**Micro linear servo for small radio-controlled helicopters**

**Who and why**
- We are a hobby brand. Our helicopters need a light actuator that pushes the swashplate in a straight line.
- A contract maker builds it. Customers replace it whole.

**What it must do**
- Working stroke 9.1 mm.
- Thrust 1.0 N lasting and 3.2 N peak, at 4.2 V.
- Average speed 70 mm/s, end to end from rest, against 1 N at 4.2 V.
- Hold 1 N with the motor unpowered.
- Know its position at switch-on without moving.
- Last 50 flying hours.

**Fit**
- The airframe has four posts, 1.6 mm high, on 16.4 x 19.4 mm. Their screws need 1.4 mm holes.
- Without its lead: at most 35 mm long, 21 mm wide and 10 mm above the airframe's floor.
- Mass with lead: at most 3.5 g.
- Pushrod: 0.7 mm wire.
- The lead reaches a socket 25 mm away: SH type, three ways at 1.0 mm pitch, 1 A.

**Supply and signal**
- One lithium cell, 3.2 to 4.2 V.
- Command pulses centred on 1520 microseconds, at up to 333 Hz.

**Environment**
- Damp air, dust and grass; hard landings. No washing or immersion.

**Volume and price**
- 100,000 a year.
- Factory price at most USD 6, tested and with its lead.

**The maker**
- A contract manufacturer of small electromechanical goods. It has presses, machining, turning, plastics moulding, printing, wire work and electronics assembly. Outside firms supply castings, sintered parts, heat treatment, plating, circuit boards, motors and catalogue hardware.

The designer's answer:

**What the swashplate asks for**

The slider must deliver 3.2 N and average 70 mm/s against 1 N. It must also survive a command or a crash that drives it into its end. The mass limit of 3.5 g rules most of the layout.

In what follows, x runs across the servo, y along the stroke from the gears to the lead, and z up from the mounting board's top face.

**Decisions**

1. **A screw, driven through one gear pair.**
   - *Rack and pinion:* with a 1.5 mm pinion radius, a 72,000 rpm motor needs about 123:1 to come down to 92 mm/s. That is three stages of 5:1, and the rack can push the motor back, so holding 1 N costs current.
   - *Screw in line with the motor:* 14.5 mm of motor, 18.4 mm between stops, 1 mm of bearing and 1.4 mm of walls make 35.3 mm before any coupling. It also stalls at only 1.8 N (0.39 mN m over 0.216 mN m per newton, from decision 3).
   - *Chosen:* motor and screw side by side. The body is 31.0 mm long, from the motor shaft's end to the screw's tip.

2. **No case.** A 0.5 mm nylon shell round a 31 x 14 x 8 mm mechanism has about 1,590 mm² of wall and weighs 0.9 g. That takes the estimated 2.9 g to 3.8 g. One moulded frame on a circuit board carries everything instead, and the board's four ears are the mounting. The price is an open slot and open gears.

3. **Motor, ratio and thread.** The motor is a bought coreless type, 4.5 x 14.5 mm, with 6 ohm and 0.39 mN m at stall.
   - Gears of 7 and 32 teeth give 4.57:1. The screw gets 0.39 x 4.57 x 0.9 = 1.6 mN m.
   - The thread is M1.6 x 0.35. Unloaded speed is 72,000 / 4.57 / 60 x 0.35 = 92 mm/s.
   - With friction of 0.1, the thread takes 0.136 mN m per newton. The pushrod pulls 2.9 mm above the screw on a nut 5.8 mm long, and that cocking adds about 0.08. Stall is then 1.6 / 0.216, about 7 N. With a dry thread (0.2) it is about 4 N.
   - The lead angle is 4.6 degrees and the oiled friction angle 6.6 degrees, so the screw holds without power.
   - M1.4 x 0.3 is too small. Its nut has a core of about 1.1 mm, so a shoulder that passes through it gives a 1 mm bearing almost nothing to seat on. M1.6 has a 1.3 mm core and passes a 1.25 mm shoulder.

4. **Thrust goes into one ball bearing.** A 1 x 3 x 1 mm bearing at the lead end takes the load both ways. A brass collar clamps its inner ring against the screw's shoulder. The frame grips the outer ring's faces, where a stall against a stop, 1.6 / 0.136 = 12 N without the rod's cocking, makes 12 / 2.5 = 5 MPa. The gear end runs in a plain 1.65 mm bore in the frame. A second ball bearing there would carry no thrust, and the price aim rules it out.

5. **The slider is its own nut.** It is acetal, tapped directly, which saves a brass insert and its fitting. At 12 N the thread's shear is below 1 MPa. The tab has 0.1 mm to each side in the slot and stops the nut from turning; the wider foot runs between the tunnel's walls.

6. **Holding a 4.84 mm gear centre in nylon.** The pair runs from 4.81 to 4.95 mm. The motor's seat is 4.46 mm for a 4.5 mm can, so two hoops draw the can into a cradle moulded with the screw's tunnel. One moulding therefore sets the mesh. The frame is PA6, which fills 0.6 to 0.7 mm walls and lets the hoops stretch by 0.9 %. It swells in damp. The hoops' stretch and the bearings' play open the centres to about 4.875 mm, which leaves 0.075 mm, or 1.5 %, for swelling and tolerances. PA6 grows about 0.7 % in ordinary air but over 2 % when saturated, so the mesh in lasting damp must still be worked out; it may need a nylon that takes up less water. The pinion is 2.9 mm long against a 1.2 mm gear, so end float costs no mesh.

7. **Position from a printed track.** Counting motor turns tells nothing at switch-on. A carbon strip and a collector lie on the board under the slider, bridged by a sprung wiper. The strip is 13 x 1.2 mm at 470 ohm a square: 13 / 1.2 x 470 = 5.1 kilohm. The collector is copper under the same ink, against wear and tarnish, and needs no second printing.

8. **Room to brake before the stops.** Shoulders in the tunnel allow 12.6 mm of travel. The stroke of 9.1 mm ends 1.75 mm short of each. Braking with the motor shorted takes an estimated 1.3 mm and the track's error 0.3 mm. Only 0.15 mm is left, so braking must be measured, and the stops moved apart if it takes longer. The tracks run 0.2 mm past the contacts at both stops.

9. **The gear hangs past the board.** It is 8.3 mm across and reaches 1.85 mm below the board's top, so it sits beyond the board's end. On 1.6 mm posts it clears the airframe's floor by 0.35 mm.

10. **Wiring stays still.** Three 0.8 mm wires leave the board's rear edge, twisted, to the SH plug. Two short leads join the motor to the board. No wire moves with the slider. Stall draws 4.2 / 6 = 0.7 A.

**How each piece is made at 100,000 a year**

- **Frame:** injection moulded PA6, parted on the board face, with side cores for the motor seat and bores. Most upright walls have 1 degree of draft; the stop shoulders have none. The front bore is drilled to size.
- **Gear and slider:** moulded acetal. **Pinion:** moulded PA6, so that unlike plastics mesh.
- **Lead screw:** cold headed stainless wire with rolled threads and knurl; only the journals and the shoulder are ground. This wastes less metal and time than turning, and the price aim needs that.
- **Collar:** turned brass, because it is round and needs a square face.
- **Wiper:** stamped phosphor bronze, gold on nickel.
- **Board:** 0.6 mm FR4, with both strips printed in the panel and the electronics underneath.
- **Bought:** motor, ball bearing, four 0.8 x 2.5 mm thread-forming screws, plug, contacts, wire and label.

**Order of assembly**

1. Stake the wiper to the slider. Press the gear on the screw and the pinion on the motor.
2. Press the bearing down through the frame's window until it clicks under the throat.
3. Push the motor in from the gear end to its stop, and put glue under the hoops' bridges.
4. Put the slider in from below, with its tab through the slot.
5. Wind the oiled screw through the slider into the bearing.
6. Tighten the collar with 5 mN m, and put thread lock on the tip.
7. Lower the frame on the board by its two pegs, and drive four screws from below.
8. Solder the five wires, store the centre and both ends, test, and fold the label on.

For service, the owner unplugs the servo, unhooks the pushrod and undoes the four airframe screws.

**Check against the brief**

- **Stroke 9.1 mm:** met without the stops' buffers; 12.6 mm between stops.
- **Thrust:** met by calculation; about 7 N at stall oiled and 4 N dry. At 1 N the motor draws about 0.1 A for thrust, which heats the winding by 0.06 W.
- **70 mm/s:** to be tested. Steady speed at 1 N is 92 x (1 - 1/7) = 79 mm/s oiled; a dry thread would miss the average. Even oiled, 9.1 / 70 - 9.1 / 79 leaves 0.015 s for starting. If the film doesn't last, the motor or ratio must change.
- **Holding 1 N unpowered:** to be tested, with vibration. The thread alone holds while its friction stays above 0.07; I count on 0.1.
- **Position at switch-on:** met.
- **50 hours:** to be tested.
- **Posts:** met; 1.4 mm holes on 16.4 x 19.4 mm.
- **Size:** met without the stops' buffers and the guard; 31.0 x 19.0 mm, and 8.65 mm above the floor.
- **Mass:** 2.9 g estimated against 3.5 g, without the buffers and the guard; to be weighed.
- **Pushrod:** met; 0.8 mm hole.
- **Lead and socket:** met; about 30 mm beyond the board, three ways, 0.7 A against 1 A.
- **3.2 to 4.2 V and command pulses:** to be tested with the controller's firmware, which is separate work.
- **Damp, dust and grass:** not met yet. Nothing seals the slot or gears, and grass could jam them in flight. They need a light guard, not yet designed, within the 0.6 g left, and then a test.
- **Hard landings:** missed. One that sends the slider into a stop at full speed can lock a dry thread there. The shock on the frame is still to be tested.
- **USD 6:** not costed. The open frame, tapped slider, single ball bearing and headed screw serve it.
- **100,000 a year:** not shown yet. The processes suit it; assembly and calibration times are still to be worked out.

**Trade-offs, and what they still need**

- The stops in the model still have no buffer. A full-speed hit reaches an estimated 50 N. On the small ball bearing that counts as 0.5 x 50 = 25 N, above its static rating of about 23 N, so the races may dent. The buffer must prevent this too, and a test must prove it. Backing off then takes 1.2 mN m oiled. The motor gives 1.6 at 4.2 V, but at 3.2 V only 1.6 x 3.2 / 4.2 = 1.2, with nothing to spare. Dry it takes about 5 mN m, so the gear must be turned by hand. Nobody can do that in flight, where a locked swashplate leaves a turning rotor out of control. Before release, both stops must get a buffer soft enough for the motor to back off a dry thread even at 3.2 V. Dry, each newton takes 5 / 50 = 0.1 mN m, so the hit may reach 1.2 / 0.1 = 12 N at most. Still to be worked out are how far a buffer must give to stay below that with the motor driving, and whether both fit clear of the stroke, with the 4 mm of length that the brief leaves.
- A held stall puts 2.9 W into a tiny motor. I therefore set the firmware's limit at one second, after which it cuts the drive. One such stall warms the 0.22 g copper coil by at most 2.9 / (0.22 x 0.385) = 34 K. Repeated stalls add up, so the firmware also needs a pause before each retry, still to be set.

design.py (build123d, millimetres) builds the pieces and their assembly, and ends with product, the parts list, where each made piece names the folder of its shop programs. Its other words: bodies: what moves as one, the first standing still; joins: how the copies of a body hold; joints: a tree, each at 0 in the pose drawn; flexible: thin and springy; stops: copies that meet at the end of a range; couples: gears, screws, belts and cables; cables: drawn only; order: each copy with the way it comes from, and how far; show: about six seconds of the product at work; stands: false if it is held, hung or bolted down; mounted: what a wall, door or bench holds; set: formed after fitting; part_of: the larger machine; in_place: wound, tied or threaded where it sits; carries: the load of its use; yearly: how many are made in a year; spec: the ratings, loads, sizes and flows of such a product; drives: what moves each axis; tools: tool points with their payload; tolerances: datums, sizes and fits that matter, by piece.

FILE: design.py
"""Micro linear servo for a small helicopter: coreless motor, one spur stage, lead screw, slider and carbon track."""

import math

from build123d import *


# x runs across the board, y along the screw from the gears to the lead. Heights are above the board's top face.
DECK = 2.2  # the board's top face above the floor
DRAFT = 1.0
LEAD_IN = 0.15

# Board
BOARD_L, BOARD_W, BOARD_T = 24.0, 19.0, 0.6
WAIST_W, EAR_L, EAR_ROOT_R = 13.6, 4.8, 0.5
MOUNT_D, MOUNT_X, MOUNT_Y = 1.4, 16.4, 19.4  # holes for the airframe's screws, and their pitches
MOUNTS = [(i * MOUNT_X / 2, j * MOUNT_Y / 2) for i in (-1, 1) for j in (-1, 1)]
SCREW_CLEAR_D, PEG_HOLE_D = 1.1, 1.0
TEST_PAD_AT, TEST_PAD_D = (5.7, -2.35), 1.15
TRANSISTOR_AT = (4.85, -0.05)
LEAD_PADS = {"signal": (-5.9, 9.5), "plus": (-3.85, 9.5), "minus": (-1.8, 9.5)}
MOTOR_PADS = {"red": (-5.2, 5.4), "blue": (-3.6, 5.4)}

# Spur stage. It runs free, with a contact ratio over 1, at centres from 4.81 to 4.95; the frame keeps them there, with damp and the bearings' play.
MODULE, PRESSURE_ANGLE, PROFILE_SHIFT, BACKLASH, ROOT_R = 0.25, 20, 0.5, 0.07, 0.06
GEAR_TEETH = 32
PINION_TEETH = 7
GEAR_D, GEAR_ROOT_D, GEAR_T, GEAR_Y = 8.3, 7.1, 1.2, -13.5  # GEAR_Y: its front face
GEAR_HUB_D, GEAR_HUB_H = 2.8, 0.15
GEAR_BORE = 1.49  # the knurl's ridges carry the torque; the hub is stretched by only 0.7 %
PINION_D, PINION_ROOT_D, PINION_L, PINION_Y, PINION_BORE = 2.4, 1.3, 2.9, -14.4, 0.68
PINION_CHAMFER, PINION_MOUTH = 0.25, 0.05  # they lead the gear into mesh and the shaft into the bore
RATIO = GEAR_TEETH / PINION_TEETH
CLOSE_UP = 0.035  # the hoops' stretch and the bearings' play open the centres again by as much
CENTRES = MODULE * (GEAR_TEETH + PINION_TEETH) / 2 - CLOSE_UP

# Axes
AXIS_X, AXIS_Z = 1.9, 2.3
MESH_ANGLE = 7  # the motor lies this far above the screw's level
MOTOR_X = AXIS_X - CENTRES * math.cos(math.radians(MESH_ANGLE))
MOTOR_Z = AXIS_Z + CENTRES * math.sin(math.radians(MESH_ANGLE))

# Frame
WALL = 0.7
TUNNEL_W, TUNNEL_H, TUNNEL_FRONT, TUNNEL_REAR = 5.0, 4.5, -11.75, 11.25
CORNER_R, EDGE_R, INSIDE_R = 0.3, 0.15, 0.2
SLOT_W, SLOT_FRONT, SLOT_REAR = 1.25, -10.6, 8.85
ROOM_W = TUNNEL_W - 2 * WALL
STOP_FRONT, STOP_REAR, STOP_GAP = -9.8, 8.6, 2.1  # shoulders on the end walls, to each side of the screw
LEDGE_X, LEDGE_H, LEDGE_FRONT, LEDGE_REAR, LEDGE_R, LEDGE_EDGE_R = 5.3, 1.3, -9.4, 11.1, 0.6, 0.35
BOSS_D, BOSS_H, BOSS_EDGE_R, PILOT_D = 2.3, 2.0, 0.25, 0.65
BOSS_X, BOSS_Y = (-5.75, 5.5), (BOSS_D - BOARD_L) / 2
FRONT_BOSSES = [(x, BOSS_Y) for x in BOSS_X]
REAR_BOSSES = [(-5.6, -2.8), (-1.4, 5.0)]
BOSSES = FRONT_BOSSES + REAR_BOSSES
BOSS_RELIEF = 0.05
PEGS, PEG_D, PEG_H = [(4.2, 10.0), (-4.2, -9.0)], 0.85, 0.6  # they set the frame over the track
HOOP_W, HOOP_WALL, HOOP_Y = 1.4, 0.6, (-9.0, -4.4)
BRIDGE_W, BRIDGE_H, BRIDGE_R, BRIDGE_BLEND = 3.0, 3.25, 0.55, 0.3  # the raised top of a hoop; its height counts from the motor's axis
GLUE_GAP_W, GLUE_GAP_R = 1.8, 0.25
RAIL_H, SADDLE_H = 1.4, 4.1  # the cradle's outer rim, and its rim on the tunnel's wall
CRADLE_FRONT, CRADLE_REAR = TUNNEL_FRONT + 0.1, HOOP_Y[1] + HOOP_W / 2
SEAT_REAR = CRADLE_REAR + EDGE_R
SEAT_GRIP = 0.04  # the hoops are this tight on the motor and draw it into the cradle, which sets the mesh
FRONT_BORE, REAR_BORE = 1.65, 2.0  # the front one is the screw's plain bearing and is drilled to size
WINDOW_W, WINDOW_T = 3.2, 1.15  # the mouth of the bearing's pocket
POCKET_GRIP, THROAT_W, THROAT_H = 0.03, 2.92, 0.5  # the pocket grips the outer ring's faces, and the ring clicks in under the throat

# Ball bearing 681
BEARING_D, BEARING_BORE, BEARING_W, BEARING_Y = 3.0, 1.0, 1.0, 9.55
BEARING_RING_T, BEARING_BALL_D, BEARING_BALLS = 0.3, 0.6, 6

# Lead screw, M1.6 x 0.35, with an M1 x 0.25 tip for the collar
THREAD_D, THREAD_PITCH = 1.6, 0.35
TIP_THREAD_D, TIP_PITCH = 1.0, 0.25
SCREW_FRONT, SCREW_REAR = -13.65, 14.8
HEAD_D, KNURL_L = 1.5, 1.4  # under the gear; a straight knurl raises it to 1.58 over the ridges
FRONT_JOURNAL_D, HEAD_L, RUN_OUT = 1.62, 3.1, 0.5
LAND_D, LAND_L = 1.25, 0.6  # a plain, ground shoulder for the bearing; on its way in it passes the nut and leads the thread into it
JOURNAL_D, JOURNAL_L, TIP_RUN_OUT = BEARING_BORE, 1.4, 0.4  # ground to h6
BLANK_D, TIP_BLANK_D = THREAD_D - 0.65 * THREAD_PITCH, TIP_THREAD_D - 0.65 * TIP_PITCH
SCREW_L = SCREW_REAR - SCREW_FRONT
SHOULDER = BEARING_Y - SCREW_FRONT
THREAD_FROM, THREAD_TO, TIP_FROM = HEAD_L + RUN_OUT, SHOULDER - LAND_L, SHOULDER + JOURNAL_L + TIP_RUN_OUT

# Collar: a round nut that clamps the bearing's inner ring against the screw's shoulder
COLLAR_D, COLLAR_L, COLLAR_CHAMFER = 2.0, 3.1, 0.15
NECK_D, NECK_L = 1.65, 1.9
COLLAR_BORE, COLLAR_BORE_L = 1.05, 1.1  # it clears the journal's end and the thread's run-out

# Slider; its origin lies on the screw's axis, under the linkage hole
SLIDER_Y = -1.45
TAB_L, TAB_T, TAB_TOP, TAB_R, TAB_EDGE_R = 4.9, 1.05, 3.85, 0.8, 0.2
LINK_D, LINK_Z = 0.8, 2.9
NUT_L, NUT_W, NUT_TOP, NUT_R = 5.8, 2.8, 1.3, 0.4  # the nut runs on behind the tab, against cocking and over the wiper's tips
NUT_FRONT, NUT_REAR = -TAB_L / 2, NUT_L - TAB_L / 2
NUT_CORE_D, NUT_MOUTH_D = 1.3, 1.9  # the thread's core (6H) and its countersink
FOOT_W, FOOT_T, FOOT_Z = 3.3, 0.8, -1.45
STUD_D, STUD_PITCH, STAKE_D, STAKE_H = 0.6, 2.4, 1.2, 0.2
# The commanded stroke ends 1.75 short of each stop: braking from full speed with the motor only shorted takes 1.3, the track's error 0.3.
STROKE = 9.1
MID_STROKE = (STOP_FRONT - NUT_FRONT + STOP_REAR - NUT_REAR) / 2
HALF_TRAVEL = (STOP_REAR - STOP_FRONT - NUT_L) / 2

# Wiper
WIPER_T, WIPER_W, WIPER_L, WIPER_BAR = 0.08, 3.0, 4.7, 0.7
TONGUE_W, WIPER_HOLE_D = 1.3, 0.7
FINGER_W, FINGER_GAP, FINGER_ANGLE, FINGER_R = 0.25, 0.15, 11, 0.3
PRELOAD = 5  # degrees that the free fingers stand lower than they sit: 0.33 mm, 2 cN each
TIP_ANGLE, TIP_L = 35, 0.35
LEG_W = 2 * FINGER_W + FINGER_GAP
TRACK_X = (WIPER_W - LEG_W) / 2  # carbon strip and collector lie this far to each side of the screw
TRACK_W, TRACK_L, TRACK_T, END_PAD_L = 1.2, 13.0, 0.03, 0.8  # the fingers stay on the track from stop to stop
FINGER_DROP = AXIS_Z + FOOT_Z - WIPER_T - TRACK_T
FINGER_L = (FINGER_DROP - (2 * FINGER_R + WIPER_T) * (1 - math.cos(math.radians(FINGER_ANGLE)))) / math.sin(math.radians(FINGER_ANGLE))
CONTACT_Y = WIPER_BAR - WIPER_L / 2 + FINGER_L * math.cos(math.radians(FINGER_ANGLE)) + (2 * FINGER_R + WIPER_T) * math.sin(math.radians(FINGER_ANGLE))
CARBON_X, COLLECTOR_X, TRACK_Y = AXIS_X - TRACK_X, AXIS_X + TRACK_X, MID_STROKE + CONTACT_Y

# Coreless motor 4.5 x 14.5; lengths count back from the can's front face
MOTOR_D, MOTOR_L, MOTOR_Y, CAN_R = 4.5, 14.5, -10.7, 0.25
SHAFT_D, SHAFT_OUT, NOSE_D, NOSE_H = 0.7, 5.5, 1.8, 0.25
RIDGES, RIDGE_D, RIDGE_L = 8, 0.76, 2.0  # the shaft's knurl under the pinion
CAN_T, SLEEVE_D, SLEEVE_L = 0.25, 1.6, 11.0
BUSH_D, BUSH_L, BUSH_BORE, BUSH_OUT = 1.2, 1.2, 0.71, 0.6
MAGNET_D, MAGNET_L = 3.0, 10.2
COIL_D, COIL_BORE, COIL_L, COIL_END = 3.8, 3.2, 11.1, 11.7
FLANGE_T, COMMUTATOR_D, COMMUTATOR_L = 0.4, 1.1, 1.6
END_PLUG_L, END_PLUG_RIM, END_PLUG_WALL = 2.2, 0.3, 0.45
NOTCH_W, NOTCH_L, NOTCH_ANGLE = 0.6, 0.6, 118  # the can's rim is keyed to the end plug
BRUSH_T, BRUSH_W, BRUSH_L = 0.06, 0.6, 1.8
MOTOR_WIRE_D = 0.5
MOTOR_LOOPS = {"red": [(-3.5, 3.8, 4.3), (-3.2, 6.6, 3.7), (-2.7, 9.3, 3.3), (-3.9, 10.7, 2.2), (-5.4, 9.9, 1.3), (-5.5, 7.5, 0.6)],
               "blue": [(-1.7, 3.8, 3.5), (-2.2, 6.4, 3.6), (-3.1, 8.0, 2.2), (-3.7, 7.4, 0.7)]}

# Frame screws, thread-forming 0.8 x 2.5
SCREW_D, SCREW_LENGTH, SCREW_PITCH, SCREW_HEAD_D, SCREW_HEAD_H = 0.8, 2.5, 0.2, 1.5, 0.4
RECESS_L, RECESS_W, RECESS_DEEP = 0.9, 0.2, 0.25

# Plug: mates with a JST SH socket, 3 ways at 1.0 mm
PLUG_PITCH, PLUG_W, PLUG_L, PLUG_H = 1.0, 4.0, 5.0, 2.8
GRIP_L, LUG_W, LUG_L, LUG_H = 1.8, 6.0, 0.8, 1.9
PLUG_NOSE_W, PLUG_NOSE_H, KEY_W, KEY_H, KEY_L = 3.5, 1.9, 0.25, 0.55, 2.4
CAVITY_W, CAVITY_H, CAVITY_L, PIN_WAY = 0.82, 1.1, 4.55, 0.4
LANCE_GAP, LANCE_END, WINDOW_L = 0.15, 3.3, 0.55
CONTACT_L, CONTACT_W, CONTACT_T, CRIMP_L = 3.9, 0.66, 0.12, 1.5
PLUG_AT, PLUG_TURN = (18.0, 32.95, 0.5), (-35, 5, -17)  # the middle of its rear face; heading, rise and roll

# Lead and label
WIRE_D, TWIST_R, TWIST_PITCH = 0.8, 0.55, 5.4
TWIST_WAY = [(2.2, 19.8, 0.5), (5.9, 22.8, 0.5), (9.7, 25.4, 0.5), (14.0, 28.1, 0.5), (16.2, 29.9, 0.5)]
LOOSE_WAY = {"signal": [(-4.8, 13.0, 0.4), (-3.2, 15.4, -0.1), (-1.0, 17.7, -0.3)],
             "plus": [(-3.7, 12.9, 0.6), (-2.9, 14.7, 0.7), (-0.5, 17.2, 0.5)],
             "minus": [(-2.6, 13.2, 1.2), (-2.1, 14.9, 1.5), (-0.1, 16.8, 1.3)]}
FAN_WAY = {"signal": [(0.8, -2.6, 0.6), (-0.2, -1.6, 0.7), (-0.8, -0.8, 0.2)],  # from the twist to the cavities, about the plug's rear face
           "plus": [(0.5, -2.6, -0.3), (0.6, -1.8, 0.0), (0.2, -0.9, 0.2)],
           "minus": [(-0.3, -2.6, 0.2), (-0.2, -1.9, -0.5), (0.4, -1.2, -0.7)]}
LABEL_W, LABEL_T, LABEL_R, LABEL_TAIL, LABEL_GLUE = 3.0, 0.08, 1.0, 4.3, 0.03
LABEL_NECK = math.degrees(math.acos((LABEL_R + LABEL_T + LABEL_GLUE / 2) / (2 * LABEL_R + LABEL_T)))
LABEL_AT, LABEL_TURN = (9.75, 25.45, 0.5), (-53, 22)  # heading and droop of its flag

UP = (Align.CENTER, Align.CENTER, Align.MIN)
DOWN = (Align.CENTER, Align.CENTER, Align.MAX)


def across(y):
    """A sketch plane across the screw at y: x to the right, z up; it extrudes toward the gears."""
    return Plane.XZ.offset(-y)


def span(x0, x1, y0, y1, radius=0):
    """A rectangle between two x and two y."""
    with BuildSketch() as outline:
        with Locations(((x0 + x1) / 2, (y0 + y1) / 2)):
            if radius:
                RectangleRounded(x1 - x0, y1 - y0, radius)
            else:
                Rectangle(x1 - x0, y1 - y0)
    return outline.sketch


def make_board():
    with BuildPart() as board:
        with BuildSketch() as outline:
            Rectangle(WAIST_W, BOARD_L)
            with GridLocations(0, BOARD_L - EAR_L, 1, 2):
                Rectangle(BOARD_W, EAR_L)
            fillet(outline.vertices().filter_by(lambda v: abs(v.X) < BOARD_W / 2 - 1 and abs(v.Y) < BOARD_L / 2 - 1), EAR_ROOT_R)
            for places, d in ((MOUNTS, MOUNT_D), (BOSSES, SCREW_CLEAR_D), (PEGS, PEG_HOLE_D)):
                with Locations(*places):
                    Circle(d / 2, mode=Mode.SUBTRACT)
        extrude(amount=BOARD_T)
    return board.part


def make_carbon_track():
    """Carbon ink, screen-printed on the bare laminate and over both end pads: 5 kilohm."""
    with BuildPart() as track:
        Box(TRACK_W, TRACK_L + 2 * END_PAD_L, TRACK_T, align=UP)
    return track.part


def make_collector_strip():
    """The same ink, printed in the same pass over a copper strip, which it keeps from wear and tarnish."""
    with BuildPart() as strip:
        Box(TRACK_W, TRACK_L, TRACK_T, align=UP)
    return strip.part


def tunnel_room():
    """The slider's room, the hollow of the ledge and the slot."""
    with BuildPart() as room:
        extrude(span(AXIS_X - ROOM_W / 2, AXIS_X + ROOM_W / 2, SLOT_FRONT, SLOT_REAR), TUNNEL_H - WALL, taper=DRAFT)
        fillet(room.edges().group_by(Axis.Z)[-1].filter_by(Axis.Y), CORNER_R)
        for y0, y1 in ((TUNNEL_FRONT, STOP_FRONT), (STOP_REAR, TUNNEL_REAR)):  # the stops' faces are upright
            extrude(span(AXIS_X - ROOM_W, AXIS_X + ROOM_W, y0, y1), TUNNEL_H, mode=Mode.SUBTRACT)
        extrude(span(AXIS_X - STOP_GAP / 2, AXIS_X + STOP_GAP / 2, SLOT_FRONT, SLOT_REAR, INSIDE_R), TUNNEL_H - WALL, taper=DRAFT)
        extrude(span(AXIS_X, LEDGE_X - WALL, LEDGE_FRONT + WALL, SLOT_REAR - WALL, INSIDE_R), LEDGE_H - WALL, taper=DRAFT)
        with BuildSketch(Plane.XY.offset(TUNNEL_H)):
            shrunk = TUNNEL_H * math.tan(math.radians(DRAFT)) + 0.05
            add(span(AXIS_X - SLOT_W / 2, AXIS_X + SLOT_W / 2, SLOT_FRONT + shrunk, SLOT_REAR - shrunk, EDGE_R))
        extrude(amount=-WALL, taper=-DRAFT)
    return room.part


def led_in_bore(place, d, mouth, end):
    """A bore along the place's z that ends at end. It begins at z = 0, wider by the lead-in, and narrows to d at mouth."""
    r = d / 2
    with BuildPart() as bore:
        with BuildSketch(Plane.XZ):
            Polygon((0, 0), (r + LEAD_IN, 0), *([(r + LEAD_IN, mouth)] if mouth else []), (r, mouth + 1.5 * LEAD_IN), (r, end), (0, end), align=None)
        revolve(axis=Axis.Z)
    return place * bore.part


def motor_seat(front=-BOARD_L / 2):
    """The bore through the cradle and both hoops, with its lead-in and the glue gap under the bridges."""
    with BuildPart() as seat:
        add(led_in_bore(Plane((MOTOR_X, front, MOTOR_Z), z_dir=(0, 1, 0)), MOTOR_D - SEAT_GRIP, HOOP_Y[0] - HOOP_W / 2 - front, SEAT_REAR - front))
        with BuildSketch(across(SEAT_REAR)):
            with Locations((MOTOR_X, MOTOR_Z)):
                RectangleRounded(GLUE_GAP_W, BRIDGE_H - HOOP_WALL, GLUE_GAP_R, align=(Align.CENTER, Align.MIN))
        extrude(amount=SEAT_REAR - front)
    return seat.part


def screw_bore(d, way, outside=0):
    """The bore through the front (-1) or rear (1) wall, from so far outside the frame."""
    face = TUNNEL_REAR if way > 0 else TUNNEL_FRONT
    start = face + way * outside
    return led_in_bore(Plane((AXIS_X, start, AXIS_Z), z_dir=(0, -way, 0)), d, outside, abs(start - MID_STROKE))


def pilot_holes():
    return [led_in_bore(Location(at), PILOT_D, 0, BOSS_H) for at in BOSSES]


def funnel(neck, mouth, bottom, knee, top):
    """The corners of a slot that is straight up to its knee and flares from there."""
    return [(neck / 2, bottom), (neck / 2, knee), (mouth / 2, top), (-mouth / 2, top), (-neck / 2, knee), (-neck / 2, bottom)]


def bearing_pocket():
    """The seat of the 681 bearing, under a throat and a flared mouth."""
    middle, grip, top = BEARING_Y + BEARING_W / 2, BEARING_W - POCKET_GRIP, TUNNEL_H - AXIS_Z
    with BuildPart() as pocket:
        with BuildSketch(across(middle)):
            with Locations((AXIS_X, AXIS_Z)):
                Circle(BEARING_D / 2)
                Polygon(*funnel(THROAT_W, WINDOW_W, 0, THROAT_H, top), align=None)
        extrude(amount=WINDOW_T, both=True)
        with BuildSketch(Plane.YZ.offset(AXIS_X)):
            with Locations((middle, AXIS_Z)):
                Polygon(*funnel(grip, WINDOW_T, -AXIS_Z, BEARING_D / 2, top), align=None)
        extrude(amount=WINDOW_W, both=True, mode=Mode.INTERSECT)
    return pocket.part


def make_hoop():
    outer = MOTOR_D / 2 + HOOP_WALL
    lean = MOTOR_Z * math.tan(math.radians(DRAFT))
    with BuildPart() as hoop:
        with BuildSketch(Plane.XZ) as side:
            with BuildLine():
                arc = CenterArc((MOTOR_X, MOTOR_Z), outer, DRAFT, 180 - 2 * DRAFT)
                Polyline(arc @ 1, (MOTOR_X - outer - lean, 0), (MOTOR_X + outer, 0), arc @ 0)
            make_face()
            with Locations((MOTOR_X, MOTOR_Z)):
                Trapezoid(BRIDGE_W + 0.4, BRIDGE_H, 86, align=(Align.CENTER, Align.MIN))
            fillet(side.vertices().group_by(Axis.Y)[-2], BRIDGE_BLEND)
            fillet(side.vertices().group_by(Axis.Y)[-1], BRIDGE_R)
        extrude(amount=HOOP_W, both=True)
        extrude(span(-BOARD_W, BOARD_W, -HOOP_W / 2 - lean, HOOP_W / 2 + lean), 2 * TUNNEL_H, taper=DRAFT, mode=Mode.INTERSECT)
        fillet(hoop.edges().filter_by(lambda e: e.center().Z > 0.1 and abs(e.center().Y) > HOOP_W / 4), EDGE_R)
    return hoop.part


def make_frame(front_bore=FRONT_BORE):
    left, right = AXIS_X - TUNNEL_W / 2, AXIS_X + TUNNEL_W / 2
    rail_x, stop_y = MOTOR_X - MOTOR_D / 2 - HOOP_WALL + 0.1, MOTOR_Y + MOTOR_L
    with BuildPart() as frame:
        # tunnel and ledge
        extrude(span(left, right, TUNNEL_FRONT, TUNNEL_REAR, CORNER_R), TUNNEL_H, taper=DRAFT)
        fillet(frame.edges().group_by(Axis.Z)[-1], EDGE_R)
        with BuildPart() as ledge:
            extrude(span(AXIS_X, LEDGE_X, LEDGE_FRONT, LEDGE_REAR, LEDGE_R), LEDGE_H, taper=DRAFT)
            fillet(ledge.edges().group_by(Axis.Z)[-1], LEDGE_EDGE_R)
        fillet(frame.edges().filter_by(Axis.Y).filter_by_position(Axis.Z, LEDGE_H - 0.01, LEDGE_H + 0.01).sort_by(Axis.X)[0], INSIDE_R)
        # motor cradle: trough, saddle on the tunnel's wall, side rail, rear stop and two hoops
        extrude(span(rail_x, left + WALL / 2, CRADLE_FRONT, CRADLE_REAR), RAIL_H, taper=DRAFT)
        extrude(span(MOTOR_X + MOTOR_D / 4, left + WALL / 2, CRADLE_FRONT, CRADLE_REAR), SADDLE_H, taper=DRAFT)
        extrude(span(rail_x, rail_x + WALL, BOSS_Y, REAR_BOSSES[0][1]), RAIL_H, taper=DRAFT)
        extrude(span(MOTOR_X, left + WALL / 2, stop_y, stop_y + WALL), RAIL_H, taper=DRAFT)
        with Locations(*[(0, y) for y in HOOP_Y]):
            add(make_hoop())
        # screw bosses
        with BuildPart() as bosses:
            with BuildSketch():
                with Locations(*BOSSES):
                    Circle(BOSS_D / 2)
                add(span(right - WALL, BOSS_X[1], CRADLE_FRONT, BOSS_Y + BOSS_D / 2 - 0.1))
            extrude(amount=BOSS_H, taper=DRAFT)
            fillet(bosses.edges().group_by(Axis.Z)[-1], BOSS_EDGE_R)
        add(pilot_holes(), mode=Mode.SUBTRACT)
        with Locations(*PEGS):
            Cone(PEG_D / 2 - 0.05, PEG_D / 2, PEG_H, align=DOWN)
        add(tunnel_room(), mode=Mode.SUBTRACT)
        add(motor_seat(), mode=Mode.SUBTRACT)
        with BuildSketch(across(REAR_BOSSES[0][1] + BOSS_D)):  # the boss behind the hoops clears the can
            with Locations((MOTOR_X, MOTOR_Z)):
                Circle(MOTOR_D / 2 + BOSS_RELIEF)
        extrude(amount=REAR_BOSSES[0][1] + BOSS_D - SEAT_REAR, mode=Mode.SUBTRACT)
        add(bearing_pocket(), mode=Mode.SUBTRACT)
        add([screw_bore(front_bore, -1), screw_bore(REAR_BORE, 1)], mode=Mode.SUBTRACT)
    return frame.part


def spur_outline(teeth, shift, tip_d, root_d, backlash):
    """Involute teeth, the first on +x."""
    alpha = math.radians(PRESSURE_ANGLE)
    pitch_r = MODULE * teeth / 2
    base_r, root_r, tip_r = pitch_r * math.cos(alpha), root_d / 2, tip_d / 2
    thickness = MODULE * (math.pi / 2 + 2 * shift * math.tan(alpha)) - backlash

    def flank(r, side, tooth):
        roll = math.acos(min(base_r / r, 1))
        half = thickness / (2 * pitch_r) + math.tan(alpha) - alpha - math.tan(roll) + roll
        angle = 2 * math.pi * tooth / teeth + side * half
        return r * math.cos(angle), r * math.sin(angle)

    radii = (base_r, 0.6 * base_r + 0.4 * tip_r, tip_r)
    with BuildSketch() as outline:
        with BuildLine():
            for k in range(teeth):
                Line(flank(root_r, -1, k), flank(base_r, -1, k))
                ThreePointArc(*[flank(r, -1, k) for r in radii])
                RadiusArc(flank(tip_r, -1, k), flank(tip_r, 1, k), -tip_r)
                ThreePointArc(*[flank(r, 1, k) for r in radii[::-1]])
                Line(flank(base_r, 1, k), flank(root_r, 1, k))
                RadiusArc(flank(root_r, 1, k), flank(root_r, -1, k + 1), -root_r)
        make_face()
        fillet(outline.vertices().filter_by(lambda v: math.hypot(v.X, v.Y) < root_r + 0.001), ROOT_R)
    return outline.sketch


def make_gear():
    with BuildPart() as gear:
        extrude(spur_outline(GEAR_TEETH, -PROFILE_SHIFT, GEAR_D, GEAR_ROOT_D, BACKLASH), GEAR_T)
        with Locations((0, 0, GEAR_T)):
            Cylinder(GEAR_HUB_D / 2, GEAR_HUB_H, align=UP)
        with Locations((0, 0, GEAR_T + GEAR_HUB_H)):
            CounterSinkHole(GEAR_BORE / 2, GEAR_BORE / 2 + LEAD_IN, counter_sink_angle=60)
    return gear.part


def make_pinion():
    r = PINION_D / 2
    with BuildPart() as pinion:
        extrude(spur_outline(PINION_TEETH, PROFILE_SHIFT, PINION_D, PINION_ROOT_D, 0), PINION_L)
        with BuildSketch(Plane.XZ):
            Polygon((r - 2 * PINION_CHAMFER, 0), (2 * r, 0), (2 * r, PINION_CHAMFER + r / 2), align=None)
        revolve(axis=Axis.Z, mode=Mode.SUBTRACT)
        with Locations((0, 0, PINION_L)):
            CounterSinkHole(PINION_BORE / 2, PINION_BORE / 2 + PINION_MOUTH, counter_sink_angle=20)
    return pinion.part


def lead_screw_profile(rolled=True, stock=0):
    """Radius and length from the gear end to the tip. Not rolled, both threads are blanks; stock lies on the faces that are ground."""
    head, blank, tip_blank, step = HEAD_D / 2, BLANK_D / 2, TIP_BLANK_D / 2, LEAD_IN
    front, land, journal = (d / 2 + stock for d in (FRONT_JOURNAL_D, LAND_D, JOURNAL_D))
    thread = [(blank, THREAD_FROM), (THREAD_D / 2, THREAD_FROM + step), (THREAD_D / 2, THREAD_TO - 2 * step)] if rolled else [(blank, THREAD_TO - step)]
    tip = [(tip_blank, TIP_FROM), (TIP_THREAD_D / 2, TIP_FROM + step), (TIP_THREAD_D / 2, SCREW_L - 2 * step)] if rolled else [(tip_blank, SCREW_L - step)]
    return [(0, 0), (head - step, 0), (head, step), (head, KNURL_L), (front, KNURL_L + 2 * step), (front, HEAD_L - step), (blank, HEAD_L), *thread,
            (land, THREAD_TO), (land, SHOULDER + stock), (journal, SHOULDER + stock), (journal, SHOULDER + JOURNAL_L - step),
            (tip_blank, SHOULDER + JOURNAL_L), *tip, (TIP_THREAD_D / 2 - step, SCREW_L), (0, SCREW_L)]


def make_lead_screw():
    with BuildPart() as screw:
        with BuildSketch(Plane.XZ):
            Polygon(*lead_screw_profile(), align=None)
        revolve(axis=Axis.Z)
    return screw.part


def make_collar():
    with BuildPart() as collar:
        Cylinder(NECK_D / 2, NECK_L, align=UP)
        with Locations((0, 0, NECK_L)):
            Cylinder(COLLAR_D / 2, COLLAR_L - NECK_L, align=UP)
        chamfer(collar.edges().group_by(Axis.Z)[-1], COLLAR_CHAMFER)
        Cylinder(TIP_THREAD_D / 2, COLLAR_L, align=UP, mode=Mode.SUBTRACT)
        Cylinder(COLLAR_BORE / 2, COLLAR_BORE_L, align=UP, mode=Mode.SUBTRACT)
    return collar.part


def make_slider(staked=True, cored=None):
    with BuildPart() as slider:
        # tab with its linkage hole
        with BuildSketch(Plane.YZ) as side:
            Rectangle(TAB_L, TAB_TOP, align=(Align.CENTER, Align.MIN))
            fillet(side.vertices().group_by(Axis.Y)[-1], TAB_R)
        extrude(amount=TAB_T / 2, both=True)
        fillet(slider.edges().filter_by(lambda e: abs(e.center().X) > TAB_T / 4 and e.center().Z > 0.1), TAB_EDGE_R)
        with Locations(Plane.YZ * Location((0, LINK_Z))):
            Cylinder(LINK_D / 2, 2 * TAB_T, mode=Mode.SUBTRACT)
        # nut and stepped foot
        with BuildSketch(across(NUT_REAR)) as end:
            add(span(-NUT_W / 2, NUT_W / 2, FOOT_Z, NUT_TOP))
            fillet(end.vertices().group_by(Axis.Y)[-1], NUT_R)
            add(span(-FOOT_W / 2, FOOT_W / 2, FOOT_Z, FOOT_Z + FOOT_T))
        extrude(amount=NUT_L)
        with Locations(across(NUT_FRONT)):
            if cored:
                Hole(cored / 2)
            else:
                CounterSinkHole(THREAD_D / 2, NUT_MOUTH_D / 2, counter_sink_angle=90)
        # studs for the wiper
        with Locations(*[(0, j * STUD_PITCH / 2, FOOT_Z) for j in (-1, 1)]):
            Cylinder(STUD_D / 2, WIPER_T + (0 if staked else STAKE_H * (STAKE_D / STUD_D) ** 2), align=DOWN)
            if staked:
                with Locations((0, 0, -WIPER_T)):
                    Cylinder(STAKE_D / 2, STAKE_H, align=DOWN)
    return slider.part


def make_wiper():
    """Its top face is z = 0. Four fingers run from the cross bar down to the two strips."""
    root = -WIPER_L / 2 + WIPER_BAR
    with BuildPart() as wiper:
        with BuildSketch():
            add(span(-WIPER_W / 2, WIPER_W / 2, -WIPER_L / 2, root))
            Rectangle(TONGUE_W, WIPER_L)
            with GridLocations(0, STUD_PITCH, 1, 2):
                Circle(WIPER_HOLE_D / 2, mode=Mode.SUBTRACT)
        extrude(amount=-WIPER_T)
        for x in [i * TRACK_X + j * (FINGER_W + FINGER_GAP) / 2 for i in (-1, 1) for j in (-1, 1)]:
            with BuildLine(Plane.YZ.offset(x)) as way:
                down = JernArc((root, -WIPER_T / 2), (1, 0), FINGER_R + WIPER_T / 2, -FINGER_ANGLE)
                leg = Line(down @ 1, down @ 1 + (down % 1) * FINGER_L)
                tip = JernArc(leg @ 1, leg % 1, FINGER_R + WIPER_T / 2, TIP_ANGLE)
                Line(tip @ 1, tip @ 1 + (tip % 1) * TIP_L)
            with BuildSketch(across(root)):
                with Locations((x, -WIPER_T / 2)):
                    Rectangle(FINGER_W, WIPER_T)
            sweep(path=way.wire())
    return wiper.part


def tube(outer, bore, top, length):
    with BuildPart() as part:
        with BuildSketch(Plane.XY.offset(top)):
            Circle(outer / 2)
            Circle(bore / 2, mode=Mode.SUBTRACT)
        extrude(amount=-length)
    return part.part


def make_bearing_ring(outer):
    with BuildPart() as ring:
        add(tube(BEARING_D, BEARING_D - 2 * BEARING_RING_T, BEARING_W, BEARING_W) if outer else tube(BEARING_BORE + 2 * BEARING_RING_T, BEARING_BORE, BEARING_W, BEARING_W))
        with Locations((0, 0, BEARING_W / 2)):
            if outer:
                Torus((BEARING_D + BEARING_BORE) / 4, BEARING_BALL_D / 2 + 0.01, mode=Mode.SUBTRACT)
            else:
                with PolarLocations((BEARING_D + BEARING_BORE) / 4, BEARING_BALLS):
                    Sphere(BEARING_BALL_D / 2)
    return ring.part


def make_motor_can():
    with BuildPart() as can:
        Cylinder(MOTOR_D / 2, MOTOR_L - END_PLUG_RIM, align=DOWN)
        fillet(can.edges().group_by(Axis.Z)[-1], CAN_R)
        Cylinder(NOSE_D / 2, NOSE_H, align=UP)
        with Locations((0, 0, -CAN_T)):
            Cylinder(MOTOR_D / 2 - CAN_T, MOTOR_L, align=DOWN, mode=Mode.SUBTRACT)
        Cylinder(SLEEVE_D / 2, SLEEVE_L, align=DOWN)
        Cylinder(BUSH_D / 2, 2 * MOTOR_L, mode=Mode.SUBTRACT)
        with Locations(Location((0, 0, END_PLUG_RIM - MOTOR_L), NOTCH_ANGLE)):
            Box(2 * MOTOR_D, NOTCH_W, NOTCH_L, align=UP, mode=Mode.SUBTRACT)
    return can.part


def make_motor_bush():
    return tube(BUSH_D, BUSH_BORE, 0, BUSH_L)


def make_motor_magnet():
    return tube(MAGNET_D, SLEEVE_D, MAGNET_L - SLEEVE_L, MAGNET_L)


def make_motor_coil():
    return tube(COIL_D, COIL_BORE, COIL_L - COIL_END, COIL_L)


def make_motor_commutator():
    with BuildPart() as commutator:
        add(tube(COIL_BORE, SHAFT_D, FLANGE_T - COIL_END, FLANGE_T))
        add(tube(COMMUTATOR_D, SHAFT_D, -COIL_END, COMMUTATOR_L))
    return commutator.part


def make_motor_shaft():
    with BuildPart() as shaft:
        with Locations((0, 0, SHAFT_OUT)):
            Cylinder(SHAFT_D / 2, SHAFT_OUT + COIL_END + COMMUTATOR_L, align=DOWN)
        chamfer(shaft.edges().group_by(Axis.Z)[-1], 0.08)
        with BuildSketch(Plane.XY.offset(MOTOR_Y - PINION_Y - PINION_L / 2)):
            with PolarLocations(SHAFT_D / 2, RIDGES):
                RegularPolygon((RIDGE_D - SHAFT_D) / 2, 3)
        extrude(amount=RIDGE_L / 2, both=True)
    return shaft.part


def make_motor_end_plug():
    with BuildPart() as plug:
        with Locations((0, 0, -MOTOR_L)):
            Cylinder(MOTOR_D / 2, END_PLUG_RIM, align=UP)
            chamfer(plug.edges().group_by(Axis.Z)[0], LEAD_IN)
            Cylinder(MOTOR_D / 2 - CAN_T, END_PLUG_L, align=UP)
            Box(MOTOR_D - CAN_T, NOTCH_W, END_PLUG_RIM + NOTCH_L, rotation=(0, 0, NOTCH_ANGLE), align=UP)
        with Locations((0, 0, 2 * END_PLUG_WALL - MOTOR_L)):
            Cylinder(MOTOR_D / 2 - CAN_T - END_PLUG_WALL, END_PLUG_L, align=UP, mode=Mode.SUBTRACT)
    return plug.part


def make_motor_brush():
    """A leaf that lies on the commutator, on a post in the end plug's floor."""
    floor = 2 * END_PLUG_WALL - MOTOR_L
    with BuildPart() as brush:
        with Locations((COMMUTATOR_D / 2, 0, floor + BRUSH_W / 2)):
            Box(BRUSH_T, BRUSH_L, BRUSH_W, align=(Align.MIN, Align.CENTER, Align.MIN))
        with Locations((COMMUTATOR_D / 2, BRUSH_L / 2, floor)):
            Box(3 * BRUSH_T, BRUSH_W / 2, 1.5 * BRUSH_W, align=(Align.MIN, Align.MAX, Align.MIN))
    return brush.part


def make_frame_screw():
    with BuildPart() as screw:
        Cylinder(SCREW_HEAD_D / 2, SCREW_HEAD_H, align=UP)
        fillet(screw.edges().group_by(Axis.Z)[-1], SCREW_HEAD_H / 3)
        Cylinder(SCREW_D / 2, SCREW_LENGTH, align=DOWN)
        chamfer(screw.edges().group_by(Axis.Z)[0], LEAD_IN)
        with BuildSketch(Plane.XY.offset(SCREW_HEAD_H)):
            Rectangle(RECESS_L, RECESS_W)
            Rectangle(RECESS_W, RECESS_L)
        extrude(amount=-RECESS_DEEP, mode=Mode.SUBTRACT)
    return screw.part


def make_plug_housing():
    """The wires enter at y = 0, the nose points to +y."""
    ahead = (Align.CENTER, Align.MIN, Align.CENTER)
    with BuildPart() as plug:
        Box(PLUG_W, GRIP_L, PLUG_H, align=ahead)
        Box(LUG_W, LUG_L, LUG_H, align=ahead)
        Box(PLUG_NOSE_W, PLUG_L, PLUG_NOSE_H, align=ahead)
        chamfer(plug.edges().group_by(Axis.Y)[-1], LEAD_IN)
        with BuildSketch(Plane.YZ):  # keys, below the middle
            with Locations((GRIP_L + (KEY_L - KEY_H) / 2, -KEY_H / 2)):
                SlotOverall(KEY_L + KEY_H, KEY_H)
        extrude(amount=PLUG_NOSE_W / 2 + KEY_W, both=True)
        with GridLocations(PLUG_PITCH, 0, 3, 1):
            Box(CAVITY_W, CAVITY_L, CAVITY_H, align=ahead, mode=Mode.SUBTRACT)
            Box(PIN_WAY, PLUG_L, PIN_WAY, align=ahead, mode=Mode.SUBTRACT)
            with Locations((0, LANCE_END, PLUG_NOSE_H / 2)):
                Box(CAVITY_W, WINDOW_L, PLUG_NOSE_H / 2, align=ahead, mode=Mode.SUBTRACT)
            with Locations((0, LUG_L, -PLUG_H / 2)):
                Box(PIN_WAY, GRIP_L, PLUG_H - PLUG_NOSE_H, align=ahead, mode=Mode.SUBTRACT)
        with Locations((0, GRIP_L, PLUG_NOSE_H / 2)):
            with GridLocations(PLUG_PITCH, 0, 4, 1):
                Box(LANCE_GAP, PLUG_L, 2 * LANCE_GAP, align=ahead, mode=Mode.SUBTRACT)
    return plug.part


def make_plug_contact():
    """A socket for the pin, with a tang that catches in the housing's window."""
    ahead = (Align.CENTER, Align.MIN, Align.CENTER)
    with BuildPart() as contact:
        with Locations((0, CAVITY_L - CONTACT_L)):
            Box(CONTACT_W, CONTACT_L, CAVITY_H, align=ahead)
            with Locations((0, CRIMP_L)):
                Box(CONTACT_W - 2 * CONTACT_T, CONTACT_L, CAVITY_H - 2 * CONTACT_T, align=ahead, mode=Mode.SUBTRACT)
        with Locations((0, LANCE_END, CAVITY_H / 2)):
            Box(PIN_WAY, WINDOW_L / 1.5, (PLUG_NOSE_H - CAVITY_H) / 2, align=(Align.CENTER, Align.MIN, Align.MIN))
    return contact.part


def make_label():
    """A film folded round the lead, which runs along z, and stuck to itself."""
    r = LABEL_R + LABEL_T / 2
    with BuildPart() as label:
        with BuildLine() as way:
            loop = CenterArc((0, 0), r, 90 - LABEL_NECK, 180 + 2 * LABEL_NECK)
            for end, out, side in ((loop @ 0, -(loop % 0), 1), (loop @ 1, loop % 1, -1)):
                neck = JernArc(end, out, r, side * LABEL_NECK)
                Line(neck @ 1, neck @ 1 + Vector(LABEL_TAIL, 0))
        with BuildSketch(Plane(way.wire() @ 0, x_dir=(0, 0, 1), z_dir=way.wire() % 0)):
            Rectangle(LABEL_W, LABEL_T)
        sweep(path=way.wire())
    return label.part


def on_screw(y, turn=0):
    """A piece's z along the lead screw, toward the lead."""
    return Location((AXIS_X, y, DECK + AXIS_Z)) * Rot(-90, 0, 0) * Rot(0, 0, turn)


MOTOR = Location((MOTOR_X, MOTOR_Y, DECK + MOTOR_Z)) * Rot(90, 0, 0)
PLUG = Location(Vector(PLUG_AT) + Vector(0, 0, DECK)) * Rot(0, 0, PLUG_TURN[0]) * Rot(PLUG_TURN[1], 0, 0) * Rot(0, PLUG_TURN[2], 0)
LABEL = Location(Vector(LABEL_AT) + Vector(0, 0, DECK)) * Rot(0, 0, LABEL_TURN[0]) * Rot(0, LABEL_TURN[1], 0) * Rot(90, 0, 0)


def wire(d, finish, points, start, end):
    """A cable through points above the board's top face, with its directions at both ends."""
    points = [Vector(p) + Vector(0, 0, DECK) for p in points]
    ways = [Vector(start), *((b - a).normalized() + (c - b).normalized() for a, b, c in zip(points, points[1:], points[2:])), Vector(end)]
    return {"d": d, "finish": finish, "through": [["frame", list(p), list(way.normalized())] for p, way in zip(points, ways)]}


def lead_wire(name, finish, phase, cavity):
    """From its pad over the board's edge, through the left-hand twist, into its contact."""
    middle = Spline(*TWIST_WAY)
    steps = round(6 * middle.length / TWIST_PITCH)
    twist = []
    for k in range(steps + 1):
        angle = math.radians(phase + 360 * k / steps * middle.length / TWIST_PITCH)
        aside = Vector(0, 0, 1).cross(middle % (k / steps))
        twist.append(middle @ (k / steps) + (Vector(0, 0, math.cos(angle)) + aside * math.sin(angle)) * TWIST_R)
    x, y = LEAD_PADS[name]
    inside = [(cavity * PLUG_PITCH, depth, 0) for depth in (0, CAVITY_L - CONTACT_L)]
    *fan, mouth, crimp = [(PLUG * Location(p)).position - Vector(0, 0, DECK) for p in FAN_WAY[name] + inside]
    return wire(WIRE_D, finish, [(x, y, WIRE_D / 2), (x + 0.1, y + 1.8, WIRE_D / 2 + 0.05), *LOOSE_WAY[name], *twist, *fan, mouth, crimp], (0, 1, 0), crimp - mouth)


def motor_wire(name, finish):
    """From the motor's end plug in a loop down to its pad."""
    return wire(MOTOR_WIRE_D, finish, [*MOTOR_LOOPS[name], (*MOTOR_PADS[name], MOTOR_WIRE_D / 2)], (0, 1, 0), (0, -1, 0))

if __name__ == "__main__":
    frame_screw, bush, brush, contact = make_frame_screw(), make_motor_bush(), make_motor_brush(), make_plug_contact()
    assembly = Compound(children=[
        Location((0, 0, DECK - BOARD_T)) * make_board(),  # Board-1
        Location((CARBON_X, TRACK_Y, DECK)) * make_carbon_track(),  # Carbon track-1
        Location((COLLECTOR_X, TRACK_Y, DECK)) * make_collector_strip(),  # Collector strip-1
        Location((0, 0, DECK)) * make_frame(),  # Frame-1
        *[Location((x, y, DECK - BOARD_T), (180, 0, 0)) * frame_screw for x, y in BOSSES],  # Frame screw
        on_screw(BEARING_Y) * make_bearing_ring(outer=True),  # Bearing outer ring-1
        on_screw(BEARING_Y) * make_bearing_ring(outer=False),  # Bearing inner ring-1
        on_screw(SCREW_FRONT) * make_lead_screw(),  # Lead screw-1
        on_screw(GEAR_Y, MESH_ANGLE) * make_gear(),  # Gear-1
        on_screw(BEARING_Y + BEARING_W) * make_collar(),  # Collar-1
        Location((AXIS_X, SLIDER_Y, DECK + AXIS_Z)) * make_slider(),  # Slider-1
        Location((AXIS_X, SLIDER_Y, DECK + AXIS_Z + FOOT_Z)) * make_wiper(),  # Wiper-1
        MOTOR * make_motor_can(),  # Motor can-1
        MOTOR * make_motor_magnet(),  # Motor magnet-1
        *[MOTOR * Location((0, 0, z)) * bush for z in (BUSH_OUT, BUSH_L - SLEEVE_L)],  # Motor bush
        MOTOR * make_motor_end_plug(),  # Motor end plug-1
        *[MOTOR * Rot(0, 0, turn) * brush for turn in (0, 180)],  # Motor brush
        MOTOR * make_motor_shaft(),  # Motor shaft-1
        MOTOR * make_motor_coil(),  # Motor coil-1
        MOTOR * make_motor_commutator(),  # Motor commutator-1
        Location((MOTOR_X, PINION_Y, DECK + MOTOR_Z)) * Rot(-90, 0, MESH_ANGLE + 180) * make_pinion(),  # Pinion-1
        PLUG * make_plug_housing(),  # Plug housing-1
        *[PLUG * Location((i * PLUG_PITCH, 0, 0)) * contact for i in (-1, 0, 1)],  # Plug contact
        LABEL * make_label(),  # Label-1
    ])

MOTOR_UNIT = "coreless motor 4.5 x 14.5, knurled shaft 0.7, 4.2 V, 6 ohm, 72000 rpm"
INK = "carbon ink for potentiometer tracks, 470 ohm a square, screen-printed on the board and cured at 150 C"
BEARING_UNIT = "ball bearing 681, 1 x 3 x 1"
PLUG_UNIT = "plug JST SHR-03V-S-B with crimp contacts, 3 ways, 1.0 mm pitch, 1 A"
STATOR = ["Motor can-1", "Motor magnet-1", "Motor bush-1", "Motor bush-2", "Motor end plug-1", "Motor brush-1", "Motor brush-2"]
ROTOR = ["Motor shaft-1", "Motor coil-1", "Motor commutator-1"]
THRUST = 3.2  # newtons at 4.2 V
NEUTRAL = MID_STROKE - SLIDER_Y
TRAVEL = [NEUTRAL - HALF_TRAVEL, NEUTRAL + HALF_TRAVEL]

product = {
    "name": "Micro linear servo",
    "yearly": 100000,
    "pieces": {
        "Board": {"folder": "board", "material": "FR4", "finish": "#14863c plastic"},
        "Carbon track": {"bought": INK, "material": "carbon-filled phenolic resin", "finish": "#202020 paint", "grams": 0.001},
        "Collector strip": {"bought": INK, "material": "carbon-filled phenolic resin", "finish": "#202020 paint", "grams": 0.001},
        "Frame": {"folder": "frame", "material": "PA6", "finish": "black plastic"},
        "Frame screw": {"bought": "thread-forming micro screw 0.8 x 2.5, pan head, cross recess", "material": "steel", "finish": "blackened steel", "grams": 0.014,
                        "threads": [{"male": True, "d": SCREW_D, "pitch": -SCREW_PITCH, "from": [0, 0, 0], "to": [0, 0, -SCREW_LENGTH]}]},
        "Bearing outer ring": {"bought": BEARING_UNIT, "material": "bearing steel", "finish": "steel", "grams": 0.018},
        "Bearing inner ring": {"bought": BEARING_UNIT, "material": "bearing steel", "finish": "steel", "grams": 0.014},
        "Lead screw": {"folder": "lead_screw", "material": "stainless steel 304", "finish": "stainless steel",
                       "threads": [{"male": True, "d": THREAD_D, "pitch": THREAD_PITCH, "from": [0, 0, THREAD_FROM], "to": [0, 0, THREAD_TO]},
                                   {"male": True, "d": TIP_THREAD_D, "pitch": TIP_PITCH, "from": [0, 0, TIP_FROM], "to": [0, 0, SCREW_L]}]},
        "Gear": {"folder": "gear", "material": "acetal (POM)", "finish": "white plastic"},
        "Collar": {"folder": "collar", "material": "brass C360", "finish": "brass",
                   "threads": [{"male": False, "d": TIP_THREAD_D, "pitch": TIP_PITCH, "from": [0, 0, COLLAR_BORE_L], "to": [0, 0, COLLAR_L]}]},
        "Slider": {"folder": "slider", "material": "acetal (POM)", "finish": "white plastic", "set": True,
                   "threads": [{"male": False, "d": THREAD_D, "pitch": THREAD_PITCH, "from": [0, NUT_FRONT, 0], "to": [0, NUT_REAR, 0]}]},
        "Wiper": {"folder": "wiper", "material": "phosphor bronze", "finish": "gold", "flexible": True},
        "Motor can": {"bought": MOTOR_UNIT, "material": "steel, nickel plated", "finish": "nickel", "grams": 0.48},
        "Motor magnet": {"bought": MOTOR_UNIT, "material": "neodymium magnet", "finish": "steel", "grams": 0.39},
        "Motor bush": {"bought": MOTOR_UNIT, "material": "sintered bronze", "finish": "bronze", "grams": 0.005},
        "Motor end plug": {"bought": MOTOR_UNIT, "material": "PBT-GF30", "finish": "white plastic", "grams": 0.03},
        "Motor brush": {"bought": MOTOR_UNIT, "material": "silver alloy", "finish": "silver", "grams": 0.001},
        "Motor shaft": {"bought": MOTOR_UNIT, "material": "stainless steel", "finish": "steel", "grams": 0.057},
        "Motor coil": {"bought": MOTOR_UNIT, "material": "copper", "finish": "copper", "grams": 0.22},
        "Motor commutator": {"bought": MOTOR_UNIT, "material": "silver alloy on plastic", "finish": "brass", "grams": 0.01},
        "Pinion": {"folder": "pinion", "material": "PA6", "finish": "white plastic"},
        "Plug housing": {"bought": PLUG_UNIT, "material": "PBT", "finish": "white plastic", "grams": 0.04},
        "Plug contact": {"bought": PLUG_UNIT, "material": "phosphor bronze, tinned", "finish": "tin", "grams": 0.012},
        "Label": {"bought": "self-adhesive cable flag label 3 x 17, white", "material": "PET", "finish": "white plastic", "grams": 0.006, "flexible": True},
    },
    "bodies": {
        "frame": ["Board-1", "Frame-1"],
        "slider": ["Slider-1", "Wiper-1"],
        "screw": ["Lead screw-1", "Gear-1", "Collar-1", "Bearing inner ring-1"],
        "rotor": [*ROTOR, "Pinion-1"],
    },
    # the collar is screwed on with 5 mN m and clamps the inner ring against the screw's shoulder with 25 N
    "joins": [
        ["Carbon track-1", "Board-1", "glue"],  # the ink's own resin bonds it all over
        ["Collector strip-1", "Board-1", "glue"],
        ["Motor can-1", "Frame-1", "press"],
        ["Motor can-1", "Frame-1", "glue"],  # a drop under each bridge, once the motor is home
        ["Bearing outer ring-1", "Frame-1", "press"],
        ["Gear-1", "Lead screw-1", "press"],
        ["Collar-1", "Lead screw-1", "glue"],  # a drop of thread lock on the tip, once the collar is tight, 3 mm from the bearing
        ["Pinion-1", "Motor shaft-1", "press"],
        ["Slider-1", "Wiper-1", "stake"],
    ],
    "joints": [
        {"name": "stroke", "type": "slide", "on": "frame", "moves": "slider", "at": [AXIS_X, SLIDER_Y, DECK + AXIS_Z], "axis": [0, 1, 0], "range": TRAVEL},
        {"name": "screw", "type": "hinge", "on": "frame", "moves": "screw", "at": [AXIS_X, BEARING_Y, DECK + AXIS_Z], "axis": [0, 1, 0]},
        {"name": "rotor", "type": "hinge", "on": "frame", "moves": "rotor", "at": [MOTOR_X, MOTOR_Y, DECK + MOTOR_Z], "axis": [0, 1, 0]},
    ],
    # the rotor drives the screw and the screw the slider; the chain is stated from the controlled axis back
    "couples": [
        {"follows": "screw", "drive": "stroke", "ratio": -360 / THREAD_PITCH, "between": ["Lead screw-1", "Slider-1"]},
        {"follows": "rotor", "drive": "screw", "ratio": -RATIO, "between": ["Pinion-1", "Gear-1"]},
    ],
    "stops": [{"joint": "stroke", "at": end, "between": ["Slider-1", "Frame-1"]} for end in TRAVEL],
    # 72000 rpm through 32 : 7 and a 0.35 lead give 92 mm/s unloaded, and under 1 N the stroke in 0.13 s from rest: 70 mm/s on average.
    # The screw comes with a 2 micron film of fluorinated oil on its thread, too thin to be thrown on the track; it takes no grease.
    # With the load at the linkage hole, 0.39 mN m stalls at 7 N on the film (friction 0.1) and at 4 N run dry (0.2).
    # Should a fault run it into a stop at full speed (50 N), backing off takes 1.2 mN m at the screw, where the motor gives 1.6.
    "drives": [{"joint": "stroke", "by": ["Motor can-1", "Motor coil-1"], "rated": 1.0, "peak": THRUST, "speed": 70, "brake": False}],
    "tools": [{"on": "Slider-1", "at": [AXIS_X, SLIDER_Y, DECK + AXIS_Z + LINK_Z], "payload_kg": 0.1}],
    # VBAT: one lithium cell, 3.2 to 4.2 V, from the flight controller by the orange and black wires; 0.7 A at stall, plug and wires bear 1 A.
    # VCC: from VBAT through 10 ohm and 4.7 uF, 10 mA, for the controller U1 and the carbon track.
    # Motor: bridge Q1 to Q4 (4 A) on VBAT, by the red and blue wires. Position: wiper and collector to U1's converter, no cable.
    # Command: pulses round 1520 microseconds by the white wire. There is no brake and no stop button: the thread and U1's loop hold the load.
    # The flight controller protects the cell. U1's firmware is not part of this design; it must cut the drive after a second's stall,
    # limit commands to the stroke, and brake whenever the wiper reads beyond it. The end test stores centre and both ends in U1, by the pad TP1.
    "cables": [
        lead_wire("signal", "white plastic", -165, -1),
        lead_wire("plus", "#e8401c plastic", 75, 0),
        lead_wire("minus", "black plastic", -45, 1),
        motor_wire("red", "#b81838 plastic"),
        motor_wire("blue", "#0a6aa0 plastic"),
    ],
    "order": [
        {"group": "slider", "steps": [{"put": ["Wiper-1"]}, {"put": ["Slider-1"], "from": [0, 0, 1], "travel": 3}]},
        {"group": "spindle", "steps": [{"put": ["Lead screw-1"]}, {"put": ["Gear-1"], "from": [0, -1, 0], "travel": 4}]},
        {"group": "motor", "steps": [{"put": STATOR + ROTOR}, {"put": ["Pinion-1"], "from": [0, -1, 0], "travel": 7}]},
        {"group": "mechanism", "steps": [
            {"put": ["Frame-1"]},
            {"put": ["Bearing outer ring-1", "Bearing inner ring-1"], "from": [0, 0, 1], "travel": 6},
            {"put": ["@motor"], "from": [0, -1, 0], "travel": 20},
            {"put": ["@slider"], "from": [0, 0, -1], "travel": 9},
            # the rear stop holds the slider; the screw's tip and land find the nut, and it is wound through on its way in
            {"put": ["@spindle"], "from": [0, -1, 0], "travel": 33},
            {"put": ["Collar-1"], "from": [0, 1, 0], "travel": 6},
        ]},
        {"put": ["Board-1"]},
        # both strips are printed through one screen and cured while the board is in its panel, before its parts are placed
        {"put": ["Carbon track-1", "Collector strip-1"], "in_place": "poured"},
        {"put": ["@mechanism"], "from": [0, 0, 1], "travel": 8},
        {"put": [f"Frame screw-{k}" for k in (1, 2, 3, 4)], "from": [0, 0, -1], "travel": 5},
        # the contacts are crimped on the wires and latched into the housing, and the five wires are soldered to their pads
        {"put": ["Plug housing-1", "Plug contact-1", "Plug contact-2", "Plug contact-3"], "from": [0, 0, 1], "travel": 8},
        # the label comes flat and is folded round the lead
        {"put": ["Label-1"], "from": [0, 0, 1], "travel": 8},
    ],
    "show": [
        {"move": {"stroke": NEUTRAL + STROKE / 2}, "seconds": 1.5},
        {"move": {"stroke": NEUTRAL - STROKE / 2}, "seconds": 2},
        {"move": {"stroke": NEUTRAL + STROKE / 4}, "seconds": 1.5},
        {"move": {"stroke": 0}, "seconds": 1},
    ],
    "tolerances": {
        "Frame": {"datums": [[AXIS_X, TUNNEL_REAR - WALL, 0], [MOTOR_X, HOOP_Y[1], MOTOR_Z - (MOTOR_D - SEAT_GRIP) / 2]],
                  "features": [{"at": [MOTOR_X, HOOP_Y[1], MOTOR_Z], "d": MOTOR_D - SEAT_GRIP, "size": [-0.04, 0.035]},
                               {"at": [AXIS_X, TUNNEL_FRONT + WALL, AXIS_Z], "d": FRONT_BORE, "size": "H9", "position": 0.04},
                               {"at": [AXIS_X, BEARING_Y + BEARING_W / 2, AXIS_Z], "d": BEARING_D, "size": [-0.02, 0.05]}]},
        "Gear": {"features": [{"at": [GEAR_BORE / 2, 0, GEAR_T / 2], "size": [-0.015, 0.05]}]},
        "Pinion": {"features": [{"at": [PINION_BORE / 2, 0, PINION_L / 2], "size": [-0.02, 0.04]}]},
    },
    "stands": False,
    "mounted": ["Board-1"],
    "part_of": "radio-controlled micro helicopter",
    "carries": [{"on": ["Slider-1"], "newtons": THRUST, "way": [0, 1, 0]}],
    "spec": {"grams": 2.9, "volts": 4.2, "rpm": 72000,
             "loads": [{"joint": "stroke", "newtons": 12}],  # stalled against a stop
             "work": [{"drive": "rotor", "by": "motor", "out": "stroke", "travel": STROKE, "newtons": THRUST, "rated": 0.39}]},
}
